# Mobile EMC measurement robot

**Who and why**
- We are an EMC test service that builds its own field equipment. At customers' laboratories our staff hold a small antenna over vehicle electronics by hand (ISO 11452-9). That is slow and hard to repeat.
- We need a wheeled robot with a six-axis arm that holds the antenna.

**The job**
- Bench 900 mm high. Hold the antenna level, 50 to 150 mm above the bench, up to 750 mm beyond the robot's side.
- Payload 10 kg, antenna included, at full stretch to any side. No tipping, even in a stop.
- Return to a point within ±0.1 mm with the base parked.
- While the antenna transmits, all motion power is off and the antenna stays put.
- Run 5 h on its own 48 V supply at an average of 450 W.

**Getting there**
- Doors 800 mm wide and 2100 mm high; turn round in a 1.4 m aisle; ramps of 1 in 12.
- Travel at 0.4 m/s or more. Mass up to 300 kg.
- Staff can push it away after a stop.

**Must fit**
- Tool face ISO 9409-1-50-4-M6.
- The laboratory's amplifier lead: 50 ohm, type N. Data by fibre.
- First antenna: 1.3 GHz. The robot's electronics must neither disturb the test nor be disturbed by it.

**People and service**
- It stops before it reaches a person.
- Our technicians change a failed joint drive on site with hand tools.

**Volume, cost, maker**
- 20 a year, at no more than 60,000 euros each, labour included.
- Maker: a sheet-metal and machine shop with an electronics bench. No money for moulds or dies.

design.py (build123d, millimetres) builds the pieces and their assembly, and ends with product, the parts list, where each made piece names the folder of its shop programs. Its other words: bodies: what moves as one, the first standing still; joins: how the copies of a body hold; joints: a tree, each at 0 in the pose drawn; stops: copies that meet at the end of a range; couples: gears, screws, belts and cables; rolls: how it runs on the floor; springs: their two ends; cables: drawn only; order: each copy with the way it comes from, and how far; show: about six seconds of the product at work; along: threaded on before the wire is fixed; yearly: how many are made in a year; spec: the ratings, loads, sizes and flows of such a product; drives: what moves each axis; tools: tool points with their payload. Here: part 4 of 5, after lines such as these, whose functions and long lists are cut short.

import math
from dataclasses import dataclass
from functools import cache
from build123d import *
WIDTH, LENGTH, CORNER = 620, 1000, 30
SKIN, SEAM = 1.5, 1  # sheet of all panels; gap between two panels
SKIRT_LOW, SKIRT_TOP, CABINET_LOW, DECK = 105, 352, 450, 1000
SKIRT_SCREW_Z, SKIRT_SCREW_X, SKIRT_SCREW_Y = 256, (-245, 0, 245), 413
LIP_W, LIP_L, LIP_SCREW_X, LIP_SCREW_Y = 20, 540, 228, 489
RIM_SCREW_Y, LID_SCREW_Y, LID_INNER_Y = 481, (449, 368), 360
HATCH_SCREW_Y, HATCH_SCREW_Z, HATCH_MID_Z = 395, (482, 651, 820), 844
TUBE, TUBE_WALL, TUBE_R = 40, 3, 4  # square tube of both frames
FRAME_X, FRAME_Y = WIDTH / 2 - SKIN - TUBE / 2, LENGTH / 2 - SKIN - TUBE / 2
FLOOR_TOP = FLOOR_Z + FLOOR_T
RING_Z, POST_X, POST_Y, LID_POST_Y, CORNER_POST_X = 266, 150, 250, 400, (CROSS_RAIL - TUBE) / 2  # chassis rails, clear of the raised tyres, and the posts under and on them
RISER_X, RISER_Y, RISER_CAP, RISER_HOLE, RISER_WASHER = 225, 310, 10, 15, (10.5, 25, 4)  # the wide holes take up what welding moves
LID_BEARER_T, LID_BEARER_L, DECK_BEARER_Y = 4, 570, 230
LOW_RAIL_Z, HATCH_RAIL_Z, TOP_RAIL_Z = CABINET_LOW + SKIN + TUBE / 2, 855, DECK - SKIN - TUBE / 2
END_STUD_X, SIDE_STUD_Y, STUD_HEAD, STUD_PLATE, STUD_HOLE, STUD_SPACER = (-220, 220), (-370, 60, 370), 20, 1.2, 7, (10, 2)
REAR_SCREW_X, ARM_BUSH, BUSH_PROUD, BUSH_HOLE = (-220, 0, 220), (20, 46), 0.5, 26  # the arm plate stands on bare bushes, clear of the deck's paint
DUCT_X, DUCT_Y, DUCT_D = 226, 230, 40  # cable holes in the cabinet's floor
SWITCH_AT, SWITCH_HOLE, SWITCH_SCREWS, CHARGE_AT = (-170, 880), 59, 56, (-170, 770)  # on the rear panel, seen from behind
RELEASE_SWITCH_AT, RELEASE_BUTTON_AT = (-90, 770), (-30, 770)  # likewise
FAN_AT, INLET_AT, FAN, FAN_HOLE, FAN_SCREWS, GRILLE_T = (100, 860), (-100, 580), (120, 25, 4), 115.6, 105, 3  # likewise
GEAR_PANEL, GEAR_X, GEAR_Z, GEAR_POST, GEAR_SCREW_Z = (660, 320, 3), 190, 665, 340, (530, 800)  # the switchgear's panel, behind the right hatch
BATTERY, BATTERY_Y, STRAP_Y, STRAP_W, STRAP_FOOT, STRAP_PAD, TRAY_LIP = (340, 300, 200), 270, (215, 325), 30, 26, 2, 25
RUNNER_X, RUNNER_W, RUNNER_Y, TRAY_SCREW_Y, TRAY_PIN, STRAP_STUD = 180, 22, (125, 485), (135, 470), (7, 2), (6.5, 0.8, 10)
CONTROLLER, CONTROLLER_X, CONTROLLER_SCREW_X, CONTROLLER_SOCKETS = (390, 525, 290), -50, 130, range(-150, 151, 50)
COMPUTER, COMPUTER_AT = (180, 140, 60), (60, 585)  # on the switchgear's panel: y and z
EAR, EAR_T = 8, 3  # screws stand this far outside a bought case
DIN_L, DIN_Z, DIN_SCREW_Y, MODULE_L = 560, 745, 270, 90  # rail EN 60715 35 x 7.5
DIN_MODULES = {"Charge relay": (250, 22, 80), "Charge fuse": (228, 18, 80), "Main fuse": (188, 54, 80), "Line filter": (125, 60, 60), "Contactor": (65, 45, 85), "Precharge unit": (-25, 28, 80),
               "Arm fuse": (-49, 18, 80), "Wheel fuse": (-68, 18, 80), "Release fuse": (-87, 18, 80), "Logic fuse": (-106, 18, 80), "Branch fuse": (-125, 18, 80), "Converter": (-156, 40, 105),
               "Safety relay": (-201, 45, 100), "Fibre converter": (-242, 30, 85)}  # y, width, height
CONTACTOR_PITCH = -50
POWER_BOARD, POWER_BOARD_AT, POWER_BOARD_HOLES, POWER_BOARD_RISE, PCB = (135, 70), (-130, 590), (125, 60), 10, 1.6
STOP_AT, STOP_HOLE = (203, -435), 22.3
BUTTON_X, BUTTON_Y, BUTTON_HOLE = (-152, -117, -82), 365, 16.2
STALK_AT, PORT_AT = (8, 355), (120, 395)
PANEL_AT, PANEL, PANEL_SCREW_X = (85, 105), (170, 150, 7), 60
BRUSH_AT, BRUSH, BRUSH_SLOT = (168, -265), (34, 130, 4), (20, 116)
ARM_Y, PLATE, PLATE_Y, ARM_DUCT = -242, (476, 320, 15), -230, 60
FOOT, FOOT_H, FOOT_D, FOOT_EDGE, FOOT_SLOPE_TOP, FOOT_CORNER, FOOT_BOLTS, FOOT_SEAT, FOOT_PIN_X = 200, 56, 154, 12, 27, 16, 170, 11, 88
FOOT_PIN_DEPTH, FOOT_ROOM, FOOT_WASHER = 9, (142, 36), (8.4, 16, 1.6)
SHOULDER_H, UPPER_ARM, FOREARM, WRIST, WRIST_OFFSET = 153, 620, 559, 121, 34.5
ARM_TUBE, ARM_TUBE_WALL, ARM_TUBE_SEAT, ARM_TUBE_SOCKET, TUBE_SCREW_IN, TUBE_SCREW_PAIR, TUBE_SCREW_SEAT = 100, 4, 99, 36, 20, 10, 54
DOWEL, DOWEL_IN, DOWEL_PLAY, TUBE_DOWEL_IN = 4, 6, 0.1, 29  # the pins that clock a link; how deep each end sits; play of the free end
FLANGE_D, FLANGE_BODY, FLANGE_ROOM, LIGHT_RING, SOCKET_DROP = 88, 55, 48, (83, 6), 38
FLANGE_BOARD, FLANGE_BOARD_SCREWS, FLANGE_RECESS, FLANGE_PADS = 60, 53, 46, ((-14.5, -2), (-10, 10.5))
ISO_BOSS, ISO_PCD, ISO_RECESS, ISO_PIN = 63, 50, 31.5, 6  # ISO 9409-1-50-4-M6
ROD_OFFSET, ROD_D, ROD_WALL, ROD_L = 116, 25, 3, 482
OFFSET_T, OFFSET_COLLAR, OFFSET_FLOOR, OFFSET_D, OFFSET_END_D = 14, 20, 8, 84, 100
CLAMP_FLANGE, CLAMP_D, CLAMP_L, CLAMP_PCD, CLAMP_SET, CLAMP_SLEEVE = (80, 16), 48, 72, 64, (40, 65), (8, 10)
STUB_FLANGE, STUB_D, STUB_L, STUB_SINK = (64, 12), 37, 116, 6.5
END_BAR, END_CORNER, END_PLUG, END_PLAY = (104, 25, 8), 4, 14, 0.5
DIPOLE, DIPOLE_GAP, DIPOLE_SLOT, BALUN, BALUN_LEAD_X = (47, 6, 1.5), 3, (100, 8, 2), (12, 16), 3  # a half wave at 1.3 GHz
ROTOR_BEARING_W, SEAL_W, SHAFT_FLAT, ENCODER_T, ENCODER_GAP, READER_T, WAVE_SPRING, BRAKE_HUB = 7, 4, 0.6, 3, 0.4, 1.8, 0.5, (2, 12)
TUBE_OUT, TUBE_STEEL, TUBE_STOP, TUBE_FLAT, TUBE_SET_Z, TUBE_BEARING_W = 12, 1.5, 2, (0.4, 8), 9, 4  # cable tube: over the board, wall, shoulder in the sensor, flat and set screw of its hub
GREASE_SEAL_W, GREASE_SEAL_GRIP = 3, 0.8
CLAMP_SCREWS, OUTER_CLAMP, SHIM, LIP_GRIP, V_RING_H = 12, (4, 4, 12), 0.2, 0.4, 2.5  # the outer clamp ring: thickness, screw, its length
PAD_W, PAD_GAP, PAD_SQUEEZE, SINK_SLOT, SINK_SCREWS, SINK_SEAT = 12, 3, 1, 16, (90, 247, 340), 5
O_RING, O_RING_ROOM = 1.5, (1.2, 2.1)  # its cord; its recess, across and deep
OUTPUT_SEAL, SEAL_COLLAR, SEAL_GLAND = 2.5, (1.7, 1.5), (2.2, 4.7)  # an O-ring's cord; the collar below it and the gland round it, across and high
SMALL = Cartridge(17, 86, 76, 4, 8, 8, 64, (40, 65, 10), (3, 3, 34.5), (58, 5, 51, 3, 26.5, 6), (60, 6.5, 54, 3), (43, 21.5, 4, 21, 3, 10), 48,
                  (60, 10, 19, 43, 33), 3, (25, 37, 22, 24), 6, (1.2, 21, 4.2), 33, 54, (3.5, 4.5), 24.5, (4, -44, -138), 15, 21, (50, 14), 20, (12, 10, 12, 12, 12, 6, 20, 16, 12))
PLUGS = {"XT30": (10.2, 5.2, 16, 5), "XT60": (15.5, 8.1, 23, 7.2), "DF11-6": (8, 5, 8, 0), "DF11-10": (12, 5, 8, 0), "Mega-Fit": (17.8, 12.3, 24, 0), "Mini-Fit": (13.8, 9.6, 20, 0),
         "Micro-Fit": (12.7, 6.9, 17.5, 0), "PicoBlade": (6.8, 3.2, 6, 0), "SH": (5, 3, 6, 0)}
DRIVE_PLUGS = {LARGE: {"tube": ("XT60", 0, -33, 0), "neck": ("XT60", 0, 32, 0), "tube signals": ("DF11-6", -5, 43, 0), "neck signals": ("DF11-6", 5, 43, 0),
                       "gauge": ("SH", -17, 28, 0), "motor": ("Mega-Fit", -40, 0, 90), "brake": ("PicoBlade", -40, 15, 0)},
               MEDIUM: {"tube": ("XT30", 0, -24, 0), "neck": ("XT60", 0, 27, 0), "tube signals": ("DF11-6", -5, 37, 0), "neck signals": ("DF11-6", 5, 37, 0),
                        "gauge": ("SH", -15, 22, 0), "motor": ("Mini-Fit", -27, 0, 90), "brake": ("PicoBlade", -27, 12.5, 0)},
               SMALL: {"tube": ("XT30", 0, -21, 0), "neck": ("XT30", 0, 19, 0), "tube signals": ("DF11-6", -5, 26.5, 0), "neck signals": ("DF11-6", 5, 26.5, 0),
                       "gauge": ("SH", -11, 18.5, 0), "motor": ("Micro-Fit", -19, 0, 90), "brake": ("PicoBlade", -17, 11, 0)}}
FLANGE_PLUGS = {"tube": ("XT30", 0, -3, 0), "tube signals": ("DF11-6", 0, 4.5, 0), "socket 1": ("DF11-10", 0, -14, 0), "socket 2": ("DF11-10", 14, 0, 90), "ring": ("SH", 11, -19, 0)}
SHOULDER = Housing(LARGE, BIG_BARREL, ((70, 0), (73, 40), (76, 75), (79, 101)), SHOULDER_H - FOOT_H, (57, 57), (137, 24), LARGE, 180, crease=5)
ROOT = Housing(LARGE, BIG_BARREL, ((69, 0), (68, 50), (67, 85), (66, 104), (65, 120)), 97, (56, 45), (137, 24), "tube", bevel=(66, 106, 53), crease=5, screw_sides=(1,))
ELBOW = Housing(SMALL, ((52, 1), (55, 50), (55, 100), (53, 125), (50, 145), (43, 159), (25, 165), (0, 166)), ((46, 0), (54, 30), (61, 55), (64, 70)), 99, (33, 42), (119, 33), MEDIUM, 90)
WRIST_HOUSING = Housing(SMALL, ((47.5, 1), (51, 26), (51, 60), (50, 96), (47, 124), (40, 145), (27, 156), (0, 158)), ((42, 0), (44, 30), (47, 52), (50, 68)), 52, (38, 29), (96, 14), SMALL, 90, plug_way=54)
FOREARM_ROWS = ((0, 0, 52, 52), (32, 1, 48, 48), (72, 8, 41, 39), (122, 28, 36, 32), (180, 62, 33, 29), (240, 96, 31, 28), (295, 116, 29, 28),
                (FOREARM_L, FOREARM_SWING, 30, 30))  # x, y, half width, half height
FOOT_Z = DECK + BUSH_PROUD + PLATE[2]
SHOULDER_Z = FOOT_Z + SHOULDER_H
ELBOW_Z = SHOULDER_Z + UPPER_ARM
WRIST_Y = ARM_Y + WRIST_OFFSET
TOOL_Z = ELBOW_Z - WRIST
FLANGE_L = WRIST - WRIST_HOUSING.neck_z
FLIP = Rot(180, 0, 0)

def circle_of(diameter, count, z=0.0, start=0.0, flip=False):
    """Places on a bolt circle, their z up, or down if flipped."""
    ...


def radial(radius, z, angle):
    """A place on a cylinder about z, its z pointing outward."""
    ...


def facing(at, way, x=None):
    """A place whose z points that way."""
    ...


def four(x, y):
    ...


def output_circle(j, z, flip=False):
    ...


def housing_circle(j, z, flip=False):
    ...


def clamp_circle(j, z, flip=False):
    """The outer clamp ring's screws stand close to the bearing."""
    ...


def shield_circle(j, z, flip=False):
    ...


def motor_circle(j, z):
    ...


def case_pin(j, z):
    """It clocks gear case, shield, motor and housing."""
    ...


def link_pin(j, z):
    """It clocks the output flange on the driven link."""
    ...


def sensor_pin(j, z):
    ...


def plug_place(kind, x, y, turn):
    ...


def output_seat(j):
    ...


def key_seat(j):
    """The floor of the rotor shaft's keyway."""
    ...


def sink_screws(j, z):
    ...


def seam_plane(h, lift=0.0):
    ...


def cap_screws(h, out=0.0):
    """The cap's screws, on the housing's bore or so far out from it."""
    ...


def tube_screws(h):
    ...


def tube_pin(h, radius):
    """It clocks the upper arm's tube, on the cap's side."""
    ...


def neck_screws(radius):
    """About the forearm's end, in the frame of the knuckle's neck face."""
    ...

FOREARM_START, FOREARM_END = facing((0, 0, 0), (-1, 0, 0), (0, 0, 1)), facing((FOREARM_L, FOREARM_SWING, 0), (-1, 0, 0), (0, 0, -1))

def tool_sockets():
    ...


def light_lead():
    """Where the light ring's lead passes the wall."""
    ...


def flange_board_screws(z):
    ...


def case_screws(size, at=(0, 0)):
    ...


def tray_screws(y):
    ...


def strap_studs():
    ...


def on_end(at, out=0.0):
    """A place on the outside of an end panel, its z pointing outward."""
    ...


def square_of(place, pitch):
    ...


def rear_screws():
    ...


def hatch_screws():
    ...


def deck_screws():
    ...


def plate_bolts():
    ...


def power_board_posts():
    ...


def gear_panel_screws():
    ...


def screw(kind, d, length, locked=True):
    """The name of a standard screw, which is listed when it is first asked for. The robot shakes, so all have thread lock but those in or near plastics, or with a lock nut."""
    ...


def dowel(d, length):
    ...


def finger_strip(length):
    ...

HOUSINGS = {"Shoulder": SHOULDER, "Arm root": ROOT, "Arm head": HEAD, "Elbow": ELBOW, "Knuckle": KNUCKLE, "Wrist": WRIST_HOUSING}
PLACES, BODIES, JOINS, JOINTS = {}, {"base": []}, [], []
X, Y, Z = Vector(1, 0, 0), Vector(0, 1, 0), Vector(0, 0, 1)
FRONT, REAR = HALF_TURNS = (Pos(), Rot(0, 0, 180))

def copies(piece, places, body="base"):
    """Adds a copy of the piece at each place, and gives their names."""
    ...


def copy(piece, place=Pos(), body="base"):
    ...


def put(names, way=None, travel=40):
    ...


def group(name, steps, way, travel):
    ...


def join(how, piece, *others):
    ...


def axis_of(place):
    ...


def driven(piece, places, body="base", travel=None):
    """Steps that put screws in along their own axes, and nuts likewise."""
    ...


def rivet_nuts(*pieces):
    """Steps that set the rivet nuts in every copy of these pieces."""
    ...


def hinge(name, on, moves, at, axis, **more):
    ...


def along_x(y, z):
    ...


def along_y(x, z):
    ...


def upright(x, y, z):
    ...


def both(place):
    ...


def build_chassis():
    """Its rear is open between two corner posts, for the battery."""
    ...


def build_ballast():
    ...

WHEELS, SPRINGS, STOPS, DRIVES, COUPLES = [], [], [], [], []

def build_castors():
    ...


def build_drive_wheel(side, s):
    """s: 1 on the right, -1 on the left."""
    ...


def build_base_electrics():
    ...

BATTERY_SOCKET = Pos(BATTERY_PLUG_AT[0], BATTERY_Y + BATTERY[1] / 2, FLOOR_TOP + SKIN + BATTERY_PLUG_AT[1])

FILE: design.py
def build_battery():
    """It is strapped to its tray on the bench; its plug and the tray's two screws are reached from the rear."""
    low = FLOOR_TOP + SKIN
    tray, battery, plug = copy("Battery tray", Pos(0, BATTERY_Y, FLOOR_TOP)), copy("Battery", Pos(0, BATTERY_Y, low)), copy("Battery plug", BATTERY_SOCKET)
    studs = copies("Strap stud", [Pos(x, y, low) for x, y in strap_studs()])
    join("weld", tray, *studs)
    join("press", battery, plug)
    pack = [put(tray), put(studs, Z), put(battery, Z)]
    for k, y in enumerate(STRAP_Y, 1):
        strap, pad = copy("Battery strap", Pos(0, y, low)), copy("Strap pad", Pos(0, y, low + BATTERY[2]))
        join("glue", strap, pad)
        pack += group(f"strap {k}", [put(strap), put(pad, -Z)], Z, 220)
    pack += driven("Flange nut M5", [Pos(x, y, low + SKIN) for x, y in strap_studs()], travel=15)
    return [*group("battery", pack, Y, 400), *driven(screw("Button", 5, 8), [Pos(x, y, low) for x, y in tray_screws(TRAY_SCREW_Y[1])]), put(plug, Y, 30)]


def build_cabinet_frame():
    floor = copy("Cabinet floor", Pos(0, 0, CABINET_LOW))
    low_sides, top_sides = copies("Low side rail", both(along_y(FRAME_X, LOW_RAIL_Z))), copies("Top side rail", both(along_y(FRAME_X, TOP_RAIL_Z)))
    low_crosses = [copy(name, at) for name, at in zip(("Low cross rail", "Low rear rail"), both(along_x(-FRAME_Y, LOW_RAIL_Z)))]
    top_crosses = [copy(name, at) for name, at in zip(("Top cross rail", "Top rear rail"), both(along_x(-FRAME_Y, TOP_RAIL_Z)))]
    sills = copies("Sill", [along_x(y, LOW_RAIL_Z) for y in (-RISER_Y, RISER_Y)])
    props = copies("Panel post", [upright(GEAR_X - TUBE / 2, y, LOW_RAIL_Z + (TUBE + GEAR_POST) / 2) for y in (-RISER_Y, RISER_Y)])
    bearers = copies("Arm bearer", [along_x(ARM_Y + s * FOOT_BOLTS / 2, TOP_RAIL_Z) for s in (-1, 1)]) + [copy("Deck bearer", along_x(DECK_BEARER_Y, TOP_RAIL_Z))]
    bushes = copies("Arm bush", [Pos(x, y, DECK + BUSH_PROUD) for x, y in plate_bolts()])
    hatch_rails, waist, posts = copies("Hatch rail", both(along_y(FRAME_X, HATCH_RAIL_Z))), copies("Waist half", list(HALF_TURNS)), []
    for k, turn in enumerate(HALF_TURNS):
        pair = copies("Cabinet post", [turn * upright(FRAME_X, s * HATCH_SCREW_Y, (LOW_RAIL_Z + TOP_RAIL_Z) / 2) for s in (-1, 1)])
        join("weld", low_sides[k], *low_crosses, *sills, *pair)
        join("weld", top_sides[k], *top_crosses, *bearers, *pair)
        join("weld", hatch_rails[k], *pair)
        join("weld", bearers[k], *bushes[k::2])
        join("weld", sills[k], props[k])
        posts += pair
    join("weld", floor, *low_sides, *low_crosses, *waist)
    frame = [put(floor), *[put(names, Z) for names in (low_sides, low_crosses, sills, posts, props)], put(hatch_rails[0], X, 45), put(hatch_rails[1], -X, 45),
             *[put(names, Z, 48) for names in (top_sides, top_crosses, bearers, bushes)], put(waist[0], -Z), put(waist[1], -Z, 100),
             *rivet_nuts("Low side rail", "Top side rail", "Top cross rail", "Low rear rail", "Top rear rail", "Cabinet post", "Hatch rail", "Sill", "Panel post")]
    seats = [Pos(x, y, CABINET_LOW + SKIN + TUBE_WALL) for x, y in four(RISER_X, RISER_Y)]
    return [*group("cabinet frame", frame, Z, 120), put(copies("Riser washer", seats), Z, 45), *driven(screw("Cap", 10, 20), [p * Pos(0, 0, RISER_WASHER[2]) for p in seats], travel=60),
            put(copies("Floor grommet", [Pos(DUCT_X, y, CABINET_LOW) for y in (-DUCT_Y, DUCT_Y)]), Z)]


GEAR_FACE, CONTROLLER_AT = facing((GEAR_X + GEAR_PANEL[2], 0, 0), X, Y), Pos(CONTROLLER_X, 0, LOW_RAIL_Z + TUBE / 2)


def build_cabinet_electrics():
    """The controller goes in through the left hatch. The switchgear is wired on the bench, goes in through the right one, and is serviced there."""
    on_panel = lambda y, z, rise=0: GEAR_FACE * Pos(y, z, rise)
    panel, rail = copy("Switch panel", on_panel(0, 0, -GEAR_PANEL[2])), copy("DIN rail", on_panel(0, DIN_Z))
    modules = [copy(name, on_panel(y + k * CONTACTOR_PITCH, DIN_Z)) for name, (y, _, _) in DIN_MODULES.items() for k in range(2 if name == "Contactor" else 1)]
    JOINS.extend([module, rail, "snap"] for module in modules)
    unit = [put(panel), *rivet_nuts("Switch panel"), put(rail, X), *driven(screw("Button", 4, 12), [on_panel(y, DIN_Z, 1) for y in (-DIN_SCREW_Y, DIN_SCREW_Y)]), put(modules, X, 20),
            put(copy("Computer", on_panel(*COMPUTER_AT)), X, 80), *driven(screw("Button", 4, 12), [on_panel(*at, EAR_T) for at in case_screws(COMPUTER, COMPUTER_AT)]),
            put(copies("Standoff", [on_panel(*at) for at in power_board_posts()]), X, 8), put(copy("Power board", on_panel(*POWER_BOARD_AT, POWER_BOARD_RISE)), X),
            *driven(screw("Button", 3, 6), [on_panel(*at, POWER_BOARD_RISE + PCB) for at in power_board_posts()])]
    return [put(copy("Arm controller", CONTROLLER_AT), -X, 480), *driven(screw("Button", 4, 12), [CONTROLLER_AT * Pos(x, y, EAR_T) for x, y in four(CONTROLLER_SCREW_X, RISER_Y)]),
            *group("switchgear", unit, X, 140), *driven(screw("Button", 4, 12), [on_panel(*at) for at in gear_panel_screws()])]


def finger_strips(strips):
    """Each: its length, the frame's tube that it is stuck on, its middle on the panel's inside, the way off that tube, and the way to the panel."""
    steps = []
    for length, host, at, off, out in strips:
        strip = copy(finger_strip(length), facing(at, out, off.cross(out)))
        join("glue", host, strip)
        steps.append(put(strip, off, 15))
    return steps


def build_side_shielding():
    """Finger strips join the bared rim of each panel to the bared frame."""
    strips, low, top, x = [], LOW_RAIL_Z + TUBE / 2, TOP_RAIL_Z - TUBE / 2, WIDTH / 2 - SKIN
    for k, s in enumerate((1, -1), 1):
        for host, z, off in ((f"Low side rail-{k}", low, Z), (f"Hatch rail-{k}", HATCH_RAIL_Z - TUBE / 2, -Z), (f"Hatch rail-{k}", HATCH_RAIL_Z + TUBE / 2, Z), (f"Top side rail-{k}", top, -Z)):
            strips.append((730, host, (s * x, 0, z), off, X * s))
        for post, way in ((f"Cabinet post-{2 * k - 1}", -s), (f"Cabinet post-{2 * k}", s)):
            strips.append((320, post, (s * x, way * (HATCH_SCREW_Y - TUBE / 2), (low + HATCH_RAIL_Z - TUBE / 2) / 2), -Y * way, X * s))
            strips.append((450, post, (s * x, way * (HATCH_SCREW_Y + TUBE / 2), (low + top) / 2), Y * way, X * s))
        for rail, z, off in (("Low", low, Z), ("Top", top, -Z)):
            strips.append((450, f"{rail} {'cross' if s > 0 else 'rear'} rail-1", (0, s * (SKIN - LENGTH / 2), z), off, -Y * s))
    return finger_strips(strips)


def build_deck_shielding():
    strips, bays = [], [-FRAME_Y, ARM_Y - FOOT_BOLTS / 2, ARM_Y + FOOT_BOLTS / 2, DECK_BEARER_Y, FRAME_Y]
    for k, s in enumerate((1, -1), 1):
        strips.append((450, f"Top {'cross' if s > 0 else 'rear'} rail-1", (0, s * (TUBE / 2 - FRAME_Y), DECK - SKIN), Y * s, Z))
        strips += [(320 if b - a > 360 else 90, f"Top side rail-{k}", (s * (FRAME_X - TUBE / 2), (a + b) / 2, DECK - SKIN), -X * s, Z) for a, b in zip(bays, bays[1:])]
    return finger_strips(strips)


def build_deck():
    under = lambda at: Pos(*at, DECK - SKIN) * FLIP
    small, large = [(x, BUTTON_Y) for x in BUTTON_X] + [PORT_AT], [STOP_AT, STALK_AT]
    deck, legend = copy("Deck", Pos(0, 0, DECK - SKIN)), copy("Stop legend", Pos(*STOP_AT, DECK))
    devices = [copy(name, Pos(*at, DECK + (name == "Emergency stop"))) for name, at in zip(("Red button", "Green button", "Green button", "Fibre port", "Emergency stop", "Jog stick"), small + large)]
    controls = [put(deck), put(legend, Z), put(devices + [copy("Touch panel", Pos(*PANEL_AT, DECK))], Z, 60),
                put(copies("Panel nut M16", [under(at) for at in small]) + copies("Panel nut M22", [under(at) for at in large]), -Z, 60),
                *driven(screw("Button", 4, 6), [under((PANEL_AT[0] + s * PANEL_SCREW_X, PANEL_AT[1])) for s in (-1, 1)])]
    plate, brush = copy("Arm plate", Pos(0, 0, DECK + BUSH_PROUD)), copy("Cable brush", Pos(*BRUSH_AT, FOOT_Z))
    pins = copies(dowel(6, 16), [Pos(x, ARM_Y, FOOT_Z - 9) for x in (-FOOT_PIN_X, FOOT_PIN_X)])
    join("press", plate, brush, *pins)
    return [*group("deck", controls, Z, 70), *driven(screw("Button", 4, 12), [Pos(x, y, DECK) for x, y in deck_screws()]), put(plate, Z), put([brush, *pins], Z)]


SIDE = facing((WIDTH / 2 - SKIN, 0, 0), X, Y)


def build_rear_panel():
    switch, socket, selector, button, fan, inlet = (REAR * on_end(at) for at in (SWITCH_AT, CHARGE_AT, RELEASE_SWITCH_AT, RELEASE_BUTTON_AT, FAN_AT, INLET_AT))
    inside, grille = Pos(0, 0, -SKIN), Pos(0, 0, GRILLE_T)
    fittings = [put(copy("Cabinet rear", REAR)), put([copy("Main switch", switch * inside), copy("Cabinet fan", fan * inside)], -Y),
                put([copy("Charging socket", socket), copy("Release switch", selector), copy("Release button", button), *copies("Fan grille", [fan, inlet])], Y, 75),
                put([copy(f"Panel nut M{d}", p * inside * FLIP) for d, p in ((22, socket), (22, selector), (16, button))], -Y, 75),
                *driven(screw("Button", 4, 8, False), square_of(switch, SWITCH_SCREWS)), *driven(screw("Button", 4, 12, False), square_of(inlet * grille, FAN_SCREWS)),
                *driven(screw("Button", 4, 16, False), square_of(fan * grille, FAN_SCREWS)), *driven("Lock nut M4", square_of(inlet * inside * FLIP, FAN_SCREWS), travel=12),
                *[{"put": [copy("Lock nut M4", p)], "path": [[0, -9, 0], [math.copysign(20, (p.position - fan.position).X), 0, 0]]} for p in square_of(fan * inside * FLIP * Pos(0, 0, FAN[2]), FAN_SCREWS)]]
    return [*group("rear panel", fittings, Y, 100), *driven(screw("Button", 4, 12), [REAR * p for p in rear_screws()])]


def build_fixed_panels():
    """The panels that show no screws."""
    steps, side_studs = [], [facing((WIDTH / 2 - SKIN, y, TOP_RAIL_Z), -X) for y in SIDE_STUD_Y]
    for piece, place, spots in (("Cabinet end", FRONT, [facing((x, SKIN - LENGTH / 2, z), Y) for x in END_STUD_X for z in (LOW_RAIL_Z, TOP_RAIL_Z)]),
                                *[("Upper side", turn * SIDE, [turn * p for p in side_studs]) for turn in HALF_TURNS]):
        panel, studs, inward = copy(piece, place), copies("Weld stud", spots), axis_of(spots[0])
        JOINS.extend([stud, panel, "weld"] for stud in studs)
        steps += [*group(panel.lower(), [put(panel), put(studs, inward), put(copies("Stud spacer", spots), inward, 55)], -inward, 100),
                  *[{"put": [copy("Flange nut M5", p * Pos(0, 0, TUBE))], "path": [list(inward * 15), [0, 0, DECK + 20 - p.position.Z]]} for p in spots[::-1]]]
    return steps


def build_covers():
    steps = []
    for turn, piece, skirt_screws in ((FRONT, "Front skirt", SKIRT_SCREW_X), (REAR, "Rear skirt", (-CORNER_POST_X, CORNER_POST_X))):
        front, right = axis_of(turn * facing((0, 0, 0), -Y)), axis_of(turn * SIDE)
        skirt, rim, lip = copy(piece, turn), copy("End rim", turn * Pos(0, 0, SKIRT_TOP - SKIN)), copy("Skirt lip", turn * Pos(0, 0, SKIRT_LOW))
        under = [turn * Pos(x, -LIP_SCREW_Y, SKIRT_LOW) for x in (-LIP_SCREW_X, LIP_SCREW_X)]
        pads = copies("Lip pad", [p * Pos(0, 0, SKIN) for p in under])
        join("weld", skirt, rim, lip)
        join("glue", lip, *pads)
        steps += [put(copy("Side skirt", turn), right, 70), *group(piece.lower(), [put(skirt), put(rim, Z), put(lip, -Z), put(pads, Z)], front, 140), put(copy("Hatch", turn * SIDE), right)]
        screws = [on_end((x, SKIRT_SCREW_Z)) for x in skirt_screws] + [SIDE * Pos(y, z, SKIN) for y, z in [(-SKIRT_SCREW_Y, SKIRT_SCREW_Z), (SKIRT_SCREW_Y, SKIRT_SCREW_Z), *hatch_screws()]]
        steps += [*driven(screw("Button", 4, 12), [turn * p for p in screws]), *driven(screw("Button", 4, 6), [turn * Pos(0, -RIM_SCREW_Y, SKIRT_TOP)]),
                  *driven(screw("Button", 4, 10), [p * FLIP for p in under])]
    return steps


# Each axis: housing, its output face, the body that it turns with, the body of its output, range, speed, and the lasting and peak torque
# that the drive board's currents give through a gear that loses 30%. Stretched out, the arm and its full payload ask 270 N m of J2 and 110 of J3.
# The controller's safe limits keep the tool under 1 m/s and the ramps to 0.5 s. A stop at full reach and payload then tilts the base with 370 N m, where a castor lifts
# at 450 and the robot tips at 620, and turns it with 50 N m, where the tyres hold 155.
AXES = {"J1": ("Shoulder", facing((0, ARM_Y, FOOT_Z + FOOT_H), Z, X), "shoulder", "base", (-360, 360), 120, 280, 346),
        "J2": ("Arm root", facing((0, ARM_Y + SHOULDER.reach, SHOULDER_Z), Y, -X), "upper arm", "shoulder", (-360, 360), 120, 280, 346),
        "J3": ("Arm head", facing((0, WRIST_Y + ELBOW.reach, ELBOW_Z), Y, X), "upper arm", "elbow", (-250, 70), 180, 135, 163),
        "J4": ("Elbow", facing((ELBOW.neck_z, WRIST_Y, ELBOW_Z), -X, Z), "elbow", "forearm", (-360, 360), 225, 31, 50),
        "J5": ("Knuckle", facing((FOREARM, WRIST_Y + WRIST_HOUSING.reach, ELBOW_Z), Y, -Z), "forearm", "wrist", (-450, 270), 225, 31, 50),
        "J6": ("Wrist", facing((FOREARM, WRIST_Y, ELBOW_Z - WRIST_HOUSING.neck_z), Z, X), "wrist", "flange", (-360, 360), 225, 31, 50)}
LINKS, RATIO = ("base", "shoulder", "upper arm", "elbow", "forearm", "wrist", "flange"), 100


def board_plugs(board, at, plugs, body):
    """The plugs of a board that lies at that place."""
    names = [copy(f"{plug[0]} plug", at * plug_place(*plug), body) for plug in plugs.values()]
    join("solder", board, *names)
    return put(names, axis_of(at), 30)


def build_joint(axis):
    """Steps that build the cartridge as a closed unit and bolt it to the driven link; the housing; steps that follow it."""
    name, at, fixed, out, swing, speed, rated, peak = AXES[axis]
    h, spin, up = HOUSINGS[name], f"{axis} rotor", axis_of(at)
    j, far = h.drive, h.drive.board_z + 20
    part = lambda piece, body, z=0, turn=Pos(): copy(piece.format(j.size), at * Pos(0, 0, z) * turn, body)
    screws = lambda kind, d, k, places, body, travel=None: driven(screw(kind, d, j.lengths[k]), [at * p for p in places], body, travel)
    bearing = lambda piece, z, inner, outer=fixed: [part(piece + " {} outer ring", outer, z), part(piece + " {} inner ring", inner, z)]

    case, flange, sensor, tube = part("Gear case {}", fixed), part("Output flange {}", out), part("Torque sensor {}", out), part("Cable tube {}", out)
    bridge, cup = part("Gauge bridge {}", out), part("Flexspline {}", out)
    v_ring, o_ring = part("Tube seal {}", out, j.nose_z), part("Output seal {}", out, SEAL_COLLAR[1] + OUTPUT_SEAL / 2)
    clamp, lip_seal = part("Outer clamp ring {}", fixed, j.bearing_z, FLIP), part("Grease seal {}", fixed, j.bearing_z - OUTER_CLAMP[0] + GREASE_SEAL_W, FLIP)
    pins = [copy(dowel(DOWEL, 2 * DOWEL_IN), at * link_pin(j, -DOWEL_IN), out), copy(dowel(*j.sensor_pin), at * sensor_pin(j, -j.sensor_pin[1] / 2), out)]
    long_pin = copy(dowel(DOWEL, j.ledge_z - j.case_top + 2 * DOWEL_IN - 1), at * case_pin(j, j.case_top - DOWEL_IN), fixed)
    join("glue", sensor, tube, bridge)
    join("press", tube, v_ring)
    join("press", flange, o_ring, *pins)
    join("press", case, long_pin)
    join("press", clamp, lip_seal)
    head = [put(case), put(bearing("Output bearing", j.bearing_z, out), -up), put(clamp, -up), put(lip_seal, -up),
            *driven(screw("Sunk", *OUTER_CLAMP[1:]), [at * p for p in clamp_circle(j, j.bearing_z - OUTER_CLAMP[0], True)], fixed), put(flange, -up), put(pins, -up, 15),
            put(o_ring, up, 90), put(part("Hub seal {}", out, j.bearing_top - 0.1 - O_RING_ROOM[1] / 2), up, 60),
            put(part("Inner clamp ring {}", out, j.bearing_top), up, 60), *screws("Sunk", j.clamp[1], 1, circle_of(j.clamp[2], CLAMP_SCREWS, j.bearing_top + j.clamp[0]), out, 70),
            put(sensor, -up, 50), *screws("Cap", j.sensor[3], 2, circle_of(j.sensor[2], 8, -j.sensor[1], 22.5, True), out), put(bridge, -up),
            put(part("Circular spline {}", fixed), up), *screws("Cap", j.spline[3], 4, circle_of(j.spline[2], 12, j.spline_top), fixed), put(long_pin, up, 12),
            put(tube, up, 100), put(part("Friction shim {}", out, j.cup_z - SHIM), up, far), put(cup, up, far),
            *screws("Cap", j.cup[4], 3, circle_of(j.cup[3], j.cup[5], j.cup_z + j.cup[2]), out, far), put(v_ring, up, far)]

    can, stator, shaft, rotor = part("Motor case {}", fixed), part("Stator {}", fixed), part("Rotor shaft {}", spin), part("Rotor {}", spin)
    shield, seal, wave = part("Front shield {}", fixed), part("Shaft seal {}", fixed, j.spline_top + 1.3), part("Wave generator {}", spin)
    key, clip = part("Wave generator key", spin, 0, key_seat(j)), part("Circlip {}", spin, j.wave_z - j.clip[0])
    front, rear, steady = bearing("Rotor bearing", j.front_z, spin), bearing("Rotor bearing", j.rear_z, spin), bearing("Tube bearing", j.shaft_top - TUBE_BEARING_W, out, spin)
    brake, ring_in, sink = [part("Brake body {}", fixed), part("Brake disc {}", spin)], part("Motor encoder ring {}", spin), part("Heat sink {}", fixed)
    sleeve = part("Lead sleeve {}", fixed, 0, Pos(-j.lead_circle / 2, 0))
    pads = [part("Thermal pad", fixed, j.board_z - PAD_GAP, Rot(0, 0, a) * Pos(j.bridge_r, 0)) for a in j.bridges]
    join("glue", can, stator)
    join("press", can, sleeve)
    join("glue", shaft, rotor, ring_in, front[1], rear[1], steady[0])  # bonded: in warm aluminium a press fit would bind or let go
    join("glue", shaft, wave, key)  # retaining compound keeps the keyed seat from fretting
    join("glue", shield, front[0])
    join("press", shield, seal)
    join("glue", sink, *pads)
    motor = [put(can), put(sleeve, up, 12), put(part("Wave spring {}", fixed, j.rear_z + ROTOR_BEARING_W), -up, 60), put(stator, -up, 60),
             *group(spin, [put(shaft), put(rotor, -up, 80), put(front, -up, 50), put(rear, up, 50), put(steady, up, 10)], -up, 100),
             *group(f"{axis} shield", [put(shield), put(seal, -up)], -up, 50), *screws("Sunk", 3, 5, shield_circle(j, j.case_top, True), fixed),
             put(key, axis_of(at * key_seat(j)), 10), put(wave, -up), put(clip, -up, 15),
             put(brake, up), *screws("Cap", 3, 7, circle_of(j.brake_circle, 3, j.motor_top + j.brake[1] - 3, 90), fixed), put(ring_in, up),
             put(sink, up), *driven(screw("Cap", 3, j.sink), [at * p for p in sink_screws(j, j.board_z - SINK_SEAT)], fixed), put(pads, up)]

    board, hub, ring_out = part("Drive board {}", fixed, j.board_z), part("Encoder hub {}", out), part("Output encoder ring {}", out)
    readers = copies("Encoder reader", [at * Pos(0, j.reader_y[1], j.board_z) * FLIP, at * Pos(0, j.reader_y[0], j.board_z + PCB)], fixed)
    join("solder", board, *readers)
    join("glue", hub, ring_out)  # the hub is set to the reading gap and comes off with one screw, so that the board can be changed under the cap
    drive = [put(board), put(readers[0], -up), put(readers[1], up), board_plugs(board, at * Pos(0, 0, j.board_z), DRIVE_PLUGS[j], fixed)]
    unit = [*head, *group(f"{axis} motor", motor, up, far), *screws("Sunk", 3, 8, motor_circle(j, j.ledge_z), fixed, 100), *group(f"{axis} drive", drive, up, 20),
            *driven(screw("Button", 3, 6), [at * p for p in circle_of(j.post_circle, 3, j.board_z + PCB, 30)], fixed), *group(f"{axis} encoder", [put(hub), put(ring_out, -up)], up, 30),
            *driven(screw("Set", 3, 4), [at * radial(j.tube / 2 - TUBE_FLAT[0] + 4, j.board_z + TUBE_SET_Z, 0)], out)]
    before = [*group(f"{axis} cartridge", unit, up, 30), *screws("Cap", j.screw, 0, output_circle(j, output_seat(j)), out, far)]

    housing, cap = part(f"{name} housing", fixed), part(f"{name} cap", fixed)
    gasket = copy(f"{'Shoulder' if h is ROOT else name} gasket", at * seam_plane(h).location, fixed)
    join("glue", housing, gasket)
    inserts = [at * p for p in cap_screws(h, -0.5)]
    names = copies("Cap insert", inserts, fixed)
    join("press", cap, *names)  # the inserts are melted in
    after = [*screws("Cap", j.screw, 6, housing_circle(j, j.ledge_top), fixed, 110), put(gasket, up, 100),
             *group(f"{axis} cap", [put(cap), *[put(n, axis_of(p), 10) for n, p in zip(names, inserts)]], up, 110), *driven(screw("Cap", 3, 8, False), [at * p for p in cap_screws(h, 2)], fixed, 22)]

    carried = LINKS.index(fixed) > LINKS.index(out)  # the motor rides on the link that it turns
    hinge(axis, *((out, fixed) if carried else (fixed, out)), at.position, up, range=list(swing))
    hinge(spin, fixed, spin, (at * Pos(0, 0, j.stack_z)).position, up)
    COUPLES.append({"follows": spin, "drive": axis, "ratio": RATIO if carried else -RATIO, "between": [wave, cup], "unit": True})
    DRIVES.append({"joint": axis, "by": [stator, rotor], "rated": rated, "peak": peak, "speed": speed, "brake": True})
    return before, housing, after


def whole_joint(axis, parts):
    before, housing, after = parts[axis]
    return [*before, put(housing, axis_of(AXES[axis][1]), 200), *after]


TOOL_AT = Pos(FOREARM, WRIST_Y, TOOL_Z)
FOREARM_AT = Pos(ELBOW.neck_z, WRIST_Y, ELBOW_Z)
ARM_TUBE_AT = Pos(0, ARM_Y + SHOULDER.reach + ROOT.neck_z, SHOULDER_Z + ROOT.reach - ARM_TUBE_SOCKET)
ROD_AT = TOOL_AT * Pos(-ROD_OFFSET, 0, -OFFSET_FLOOR)
BAR_AT = ROD_AT * Pos(0, 0, -ROD_L)
FLANGE_BOARD_AT = TOOL_AT * Pos(0, 0, FLANGE_L - FLANGE_ROOM)


def build_flange():
    flange, light, board = copy("Tool flange", TOOL_AT, "flange"), copy("Status light ring", TOOL_AT, "flange"), copy("Flange board", FLANGE_BOARD_AT, "flange")
    pads = copies("Thermal pad", [FLANGE_BOARD_AT * Pos(x, y, -PAD_GAP) for x, y in FLANGE_PADS], "flange")
    join("glue", flange, light, *pads)
    return [put(flange), put(light, Z), put(pads, Z, 60), *group("flange board", [put(board), board_plugs(board, FLANGE_BOARD_AT, FLANGE_PLUGS, "flange")], Z, 60),
            *driven(screw("Button", 3, 6), [FLANGE_BOARD_AT * p for p in flange_board_screws(PCB)], "flange", 60), *driven("Tool socket", [TOOL_AT * p for p in tool_sockets()], "flange", 16)]


def tube_fastening(axis, housing):
    """A dowel clocks the upper arm's tube in a neck, and cross screws hold it while the glue sets."""
    name, at = AXES[axis][:2]
    pin = copy(dowel(DOWEL, 2 * DOWEL_IN), at * tube_pin(HOUSINGS[name], ARM_TUBE / 2 - ARM_TUBE_WALL), "upper arm")
    join("press", housing, pin)
    return [put(pin, axis_of(at), 25), *driven(screw("Cap", 4, 8), [at * p for p in tube_screws(HOUSINGS[name])], "upper arm", 24)]


def build_arm():
    """The arm is built from the tool flange inward, and then hung on the shoulder. Each housing goes on with the next leads lying in its neck."""
    parts = {axis: build_joint(axis) for axis in AXES}
    forearm, tube, head, root = copy("Forearm", FOREARM_AT, "forearm"), copy("Upper arm tube", ARM_TUBE_AT, "upper arm"), parts["J3"][1], parts["J2"][1]
    join("glue", forearm, parts["J5"][1])
    join("glue", tube, head, root)
    outer = [*build_flange(), *whole_joint("J6", parts), *whole_joint("J5", parts),
             put(forearm, -X), *driven(screw("Sunk", 4, 10), [FOREARM_AT * FOREARM_END * p for p in neck_screws(28.7)], "forearm"), *whole_joint("J4", parts), *whole_joint("J3", parts),
             put(tube, -Z, 45), *tube_fastening("J3", head), put(root, -Z, 45), *tube_fastening("J2", root)]
    seats = [Pos(x, y, FOOT_Z + FOOT_SEAT) for x, y in plate_bolts()]  # the bolts go through foot and plate into the frame's bushes
    return [put(copy("Foot", Pos(0, ARM_Y, FOOT_Z)), Z), put(copies("Foot washer", seats), Z), *driven(screw("Cap", 8, 45), [p * Pos(0, 0, FOOT_WASHER[2]) for p in seats]),
            *whole_joint("J1", parts), *parts["J2"][0], *group("outer arm", outer, Y, 200), *parts["J2"][2]]


def build_tool():
    under = TOOL_AT * Pos(0, 0, -OFFSET_FLOOR)
    plate, pin = copy("Offset plate", under, "flange"), copy(dowel(6, 12), TOOL_AT * Pos(ISO_PCD / 2, 0, -7), "flange")
    rod, bar, balun = copy("Antenna rod", ROD_AT, "flange"), copy("Antenna bar", BAR_AT, "flange"), copy("Balun", BAR_AT * Pos(0, 0, END_PLUG), "flange")
    arms = copies("Dipole arm", [BAR_AT * turn * Pos(0, 0, DIPOLE_SLOT[2] - END_BAR[2] - DIPOLE[2]) for turn in HALF_TURNS], "flange")
    join("press", plate, pin)
    clamp, sleeves = copy("Rod clamp", ROD_AT, "flange"), copies("Clamp sleeve", [ROD_AT * p for p in circle_of(CLAMP_PCD, 4, 0, 45)], "flange")
    join("press", clamp, *sleeves)
    join("glue", bar, rod, balun, *arms)
    tool = [put(plate), put(pin, Z), put(copy("Feed socket", ROD_AT * Pos(0, 0, OFFSET_T), "flange"), Z), *group("rod clamp", [put(clamp), put(sleeves, Z, 12)], -Z, 40),
            *driven(screw("Cap", 5, 20), [ROD_AT * p for p in circle_of(CLAMP_PCD, 4, -CLAMP_SLEEVE[1], 45, True)], "flange", 30), put(rod, -Z, CLAMP_L + 5),
            *group("dipole", [put(bar), put(balun, Z), put(arms, -Z)], -Z, 40),
            *driven(screw("Set", 5, 12, False), [ROD_AT * radial(ROD_D / 2 + 12, -z, 0) for z in CLAMP_SET], "flange")]
    return [*group("tool", tool, -Z, 30), put(copy("Stub", under, "flange"), -Z), *driven(screw("Cap", 6, 25), [under * p for p in circle_of(ISO_PCD, 4, STUB_SINK - STUB_FLANGE[1], 45, True)], "flange")]


ORDER = [*build_chassis(), *build_ballast(), *build_castors(), *build_drive_wheel("right", 1), *build_drive_wheel("left", -1), *build_base_electrics(), *build_cabinet_frame(),
         *build_cabinet_electrics(), *build_side_shielding(), *build_fixed_panels(), *build_rear_panel(), *build_deck_shielding(), *build_deck(), *build_arm(), *build_tool(),
         *build_battery(), *build_covers()]

# ================================================================ cables
# 48 V, 63 A: battery (fused inside) > its plug > main fuse > main switch > line filter > contactor 1 > contactor 2 > arm fuse (32 A) and wheel fuse (25 A).
#   The contactors switch plus only. At a start the safety relay closes contactor 1 and the precharge unit's own relay, which lays 22 ohm across contactor 2 for 1 s at most;
#   contactor 2 closes at 90% of the battery's volts. Until then the link feeds only capacitors: the tool supply is off, and all logic has its own feed. In a stop that relay is open.
# Charging: socket > charge relay > charge fuse (25 A) > main fuse. The charger's pilot closes the relay, so the open socket is dead; its break contact stops the drives.
# Arm, 48 V, 30 A lasting and 60 A peak, to which the controller limits the sum of all axes: controller > drive boards J1 to J3 (4 mm2, XT60)
#   > fuse 15 A on J3's board > J4 to J6 (1.5 mm2, XT30) > flange board, which makes 24 V 3 A for the tool sockets and the light ring
#   when the controller asks for it. It switches off at 3.3 A; behind that are a fuse of 4 A, two pins of 2 A for each pole of a socket, and a fuse of 0.2 A for the ring.
#   Each drive board feeds its motor (by size 21, 15 and 5 A a phase; 26, 18 and 8 A at peak), its brake (48 V, held at half) and its gauge bridge,
#   reads the thermistors of board and winding, and carries both absolute encoders' readers.
# Arm signals, five cores along the same way: CAN high and low; logic supply (48 V, 2 A, by the logic fuse ahead of the contactors, so that the joints
#   keep their angles and count their turns through a stop); and two safe lines, of which A feeds the gate drivers and B the brakes.
# Wheel fuse > wheel driver > each gearmotor: one hybrid cable for phases, brake and encoder. The computer steers it.
# 24 V, 5 A: line filter > branch fuse > converter > power board, which has a fuse for each of: computer, fibre converter, safety relay (with both lidars
#   and the wheel driver's logic), touch panel, lamps, jog stick, the arm controller's logic, fan.
# Stop: both contacts of the stop button > safety relay. At once it has the controller and the wheel driver brake on a ramp; 0.5 s later it cuts both safe lines,
#   the wheel driver's torque-off inputs and both contactors, so that all brakes close whatever the bus holds. The second green button resets it, if both contactors have opened.
#   The other buttons and the jog stick > power board > computer.
# Protective stop: each lidar watches its own fields, the front one the front and the left flank, the rear one the rear and the right flank. Their paired stop outputs > safety relay,
#   which stops wheels and arm as the button does, past the computer. A start needs the reset.
# Antenna interlock: two lines of the computer > two relays on the power board, pulled in while the antenna is quiet and read back > a pair of inputs of their own on the safety relay.
#   That pair resets itself. It opens the safe lines and the torque-off inputs, and a moment later, without load, both contactors; the next move starts with the precharge.
# Brake release, 48 V, 3 A: line filter > release fuse (ahead of the contactors; from the charger if the battery is flat) > release switch on the rear panel. Off its zero it holds the stop.
#   At "wheels" it feeds the wheel driver's release input, and the robot can be pushed. At J1 to J6, and while the release button is held, it feeds the controller's release input:
#   logic supply and both safe lines come up with the link dead, and that one joint opens its brake with its windings shorted, so that it can be moved, and only sinks slowly.
# Antenna: the laboratory's amplifier > feed socket > coaxial lead in the rod > balun > both dipole arms.
# A bundle of small leads is drawn as one cable, and ties are left out
CABLES = []
CORES = ((1, "red"), (-1, "black"), (0, "green"))  # of the arm's chain: plus, minus and signals


def add_cable(d, finish, points, ways):
    CABLES.append({"d": d, "finish": f"{finish} rubber", "through": [[on, [round(v, 1) for v in p], [round(v, 3) for v in way.normalized()]] for (on, p), way in zip(points, ways)]})


def cable(d, finish, points, body="base"):
    """points: each a place, or a body and a place; the cable runs smoothly through them."""
    points = [(p[0], Vector(p[1])) if isinstance(p, tuple) and isinstance(p[0], str) else (body, Vector(p)) for p in points]
    legs = [b[1] - a[1] for a, b in zip(points, points[1:])]
    add_cable(d, finish, points, [legs[0], *(a / a.length ** 2 + b / b.length ** 2 for a, b in zip(legs, legs[1:])), legs[-1]])

def laid(d, finish, corners, start="base"):
    """A cable in straight runs, bent at each corner to four diameters where there is room. start: the body that its first end is on."""
    corners = [Vector(c) for c in corners]
    legs = [b - a for a, b in zip(corners, corners[1:])]
    points, ways = [(start, corners[0])], [legs[0]]
    for at, a, b in zip(corners[1:], legs, legs[1:]):
        room = min(a.length - 1 if a is legs[0] else a.length / 2 - 0.5, b.length - 1 if b is legs[-1] else b.length / 2 - 0.5)
        back = min(4 * d * math.tan(math.radians(a.get_angle(b)) / 2) + 1, room)
        points += [("base", at - a.normalized() * back), ("base", at + b.normalized() * back)]
        ways += [a, b]
    add_cable(d, finish, [*points, ("base", corners[-1])], [*ways, legs[-1]])


def arch(a, b):
    """Up from a, over a half circle, and down on b."""
    top, span = max(a.Z, b.Z), Vector(b.X - a.X, b.Y - a.Y)
    bow = [Vector(a.X, a.Y, top + 1) + span * (1 - math.cos(t)) / 2 + Z * span.length / 2 * math.sin(t) for t in (k * math.pi / 4 for k in range(5))]
    return [a, *bow, b]


def drive_of(axis):
    return HOUSINGS[AXES[axis][0]].drive


def in_joint(axis, points, output=False):
    _, at, fixed, out = AXES[axis][:4]
    return [(out if output else fixed, (at * Pos(*p)).position) for p in points]


def plug_top(plug, board_z, k=0):
    """Where a lead enters a plug; k: 1 or -1 for the cores of a pair."""
    kind, x, y, _ = plug
    return Vector(x + k * PLUGS[kind][3] / 2, y, board_z + PCB + PLUGS[kind][2])


def up_the_tube(axis, k):
    """From under the torque sensor through the cable tube, and over to its plug on the drive board."""
    j = drive_of(axis)
    plugs, lane = DRIVE_PLUGS[j], j.tube / 6
    end = plug_top(plugs["tube" if k else "tube signals"], j.board_z, k)
    start = Vector(end.X if k else 0, -lane if k else lane, j.board_z + TUBE_OUT + 1)
    side, run = PLUGS[plugs["neck"][0]][0] / 2 + 3.5, plugs["neck"][2] - lane
    over = arch(start, end) if k else [start, *(start + step for step in ((-0.2 * side, 0.15 * run, 7), (-0.85 * side, 0.6 * run, 12), (-side, run + 1, 10))), end + (-1, -0.7, 5.5), end]
    return in_joint(axis, [(start.X, start.Y, z) for z in (-j.sensor[1] - 1, 6)], True) + in_joint(axis, [start - Z * 15, *over])


def neck_lane(axis, k):
    return k * PLUGS[DRIVE_PLUGS[drive_of(axis)]["neck"][0]][3] / 2 if k else 7.5


def down_the_neck(axis, k):
    """From its plug over the drive board's edge, down past the motor, and over the ledge into the neck."""
    h = HOUSINGS[AXES[axis][0]]
    j, x = h.drive, neck_lane(axis, k)
    gap, wall = (j.motor_d + j.case) / 4, j.case / 2
    end = plug_top(DRIVE_PLUGS[j]["neck" if k else "neck signals"], j.board_z, k)
    edge = [*arch(end, end + Y * (13 if j is SMALL else 22))[:-1], (x, j.motor_d / 2 + 3.5, j.board_z + 2)] if k else [*arch(end, Vector(12, j.motor_d / 2 + 0.5, end.Z))[:-1], (11, j.motor_d / 2 + 2, j.board_z)]
    over = ((gap, 12), (wall + 1, 5.4), (wall + 6, 4.8), (wall + 11, -2)) if j is SMALL else ((gap + 1, 19), (wall + 3, 11.5), (wall + 9.5, 3))
    down = [(wall - 2, h.neck_z + 4)] if h is ELBOW else [(gap - 0.5, j.motor_top + 2), *((y, j.ledge_top + rise) for y, rise in over)]
    return in_joint(axis, [*edge, *((x, math.sqrt(r * r - x * x), z) for r, z in down)])


def in_neck(axis, k, back):
    h = HOUSINGS[AXES[axis][0]]
    return in_joint(axis, [(neck_lane(axis, k), h.reach - back, h.neck_z + 2 * k)])


def controller_socket(k, dx=0):
    return (CONTROLLER_AT * Pos(CONTROLLER_SOCKETS[k] + dx, -CONTROLLER[1] / 2 - 18, CONTROLLER[2] - 70)).position


def arm_cables():
    board_z = FLANGE_L - FLANGE_ROOM
    in_flange = lambda points: [("flange", (TOOL_AT * Pos(*p)).position) for p in points]
    for k, finish in CORES:
        thick, thin = (3.6, 2.3) if k else (3, 3)
        socket, tube = controller_socket(1 if k else 2, 4 * k), up_the_tube("J1", k)
        x, y, _ = tube[0][1]
        cable(thick, finish, [socket, socket - Y * 12, socket + (0, -35, 30), (socket.X / 2, -305, 830), (x, y, 940), (x, y, FOOT_Z), *tube])
        cable(thick, finish, [*down_the_neck("J1", k), *up_the_tube("J2", k)])
        cable(thick, finish, [*down_the_neck("J2", k), *in_neck("J2", k, 0), *in_neck("J3", k, 0), *down_the_neck("J3", k)[::-1]])
        cable(thin, finish, [*up_the_tube("J3", k)[::-1], *down_the_neck("J4", k)[::-1]])
        forearm = [("forearm", (FOREARM_AT * Pos(x, y, 4 * k)).position) for x, y, _, _ in FOREARM_ROWS[1:]]
        cable(thin, finish, [*up_the_tube("J4", k)[::-1], *forearm, *in_neck("J5", k, 30), *down_the_neck("J5", k)[::-1]])
        cable(thin, finish, [*up_the_tube("J5", k)[::-1], *down_the_neck("J6", k)[::-1]])
        end = plug_top(FLANGE_PLUGS["tube" if k else "tube signals"], board_z, k)
        cable(thin, finish, [*up_the_tube("J6", k)[::-1], *in_flange([end + Z * 6, end])])
    for k, socket in enumerate(tool_sockets(), 1):
        end = plug_top(FLANGE_PLUGS[f"socket {k}"], board_z)
        cable(2.5, "grey", in_flange([end, end + Z * 3, *((socket * Pos(-rise, 0, -back)).position for rise, back in ((8, 23), (1.5, 16), (0, 12)))]))
    end = plug_top(FLANGE_PLUGS["ring"], board_z)
    cable(1.2, "grey", in_flange([*((light_lead() * Pos(drop, 0, -back)).position for drop, back in ((0, 0), (0, 8), (0.3, 10), (4, 13), (18, 14))), end + Z * 6, end]))
    for axis in AXES:
        j = drive_of(axis)
        motor, brake, gauge = (plug_top(DRIVE_PLUGS[j][role], j.board_z) for role in ("motor", "brake", "gauge"))
        x, low, lane, under = -j.lead_circle / 2, j.stack_top + (j.motor[2] - j.motor[1]) / 2, 3.2 - j.tube / 2, -j.sensor[1]
        cable(j.leads[0], "orange", in_joint(axis, [(x, 0, low), (x, 0, j.motor_top + 4), (x, 0, j.board_z), *arch(Vector(x - 2.5, 0, motor.Z), motor)[1:]]))
        cable(1.6, "blue", in_joint(axis, [(3 - j.brake[0] / 2, 6, j.motor_top + j.brake[1]), (x - 2, 5.5, j.board_z - 1), *arch(Vector(x - 2.5, 5.5, brake.Z), brake)[1:]]))
        cable(1.2, "grey", [*in_joint(axis, [(-j.tube / 2 - 3, 1, under - 0.8), (-j.tube / 2, 1, under - 3.5), (lane, 1, under - 1), (lane, 1, 6)], True),
                            *in_joint(axis, [(lane, 1, j.board_z), *arch(Vector(lane, 1, j.board_z + TUBE_OUT + 1), gauge)])])
    cable(5, "black", [(ROD_AT * Pos(0, 0, OFFSET_T - 12)).position, (BAR_AT * Pos(0, 0, END_PLUG)).position], "flange")
    for x in (-BALUN_LEAD_X, BALUN_LEAD_X):
        cable(1.2, "white", [(BAR_AT * Pos(x, 0, z)).position for z in (END_PLUG - BALUN[1], DIPOLE_SLOT[2] - END_BAR[2])], "flange")
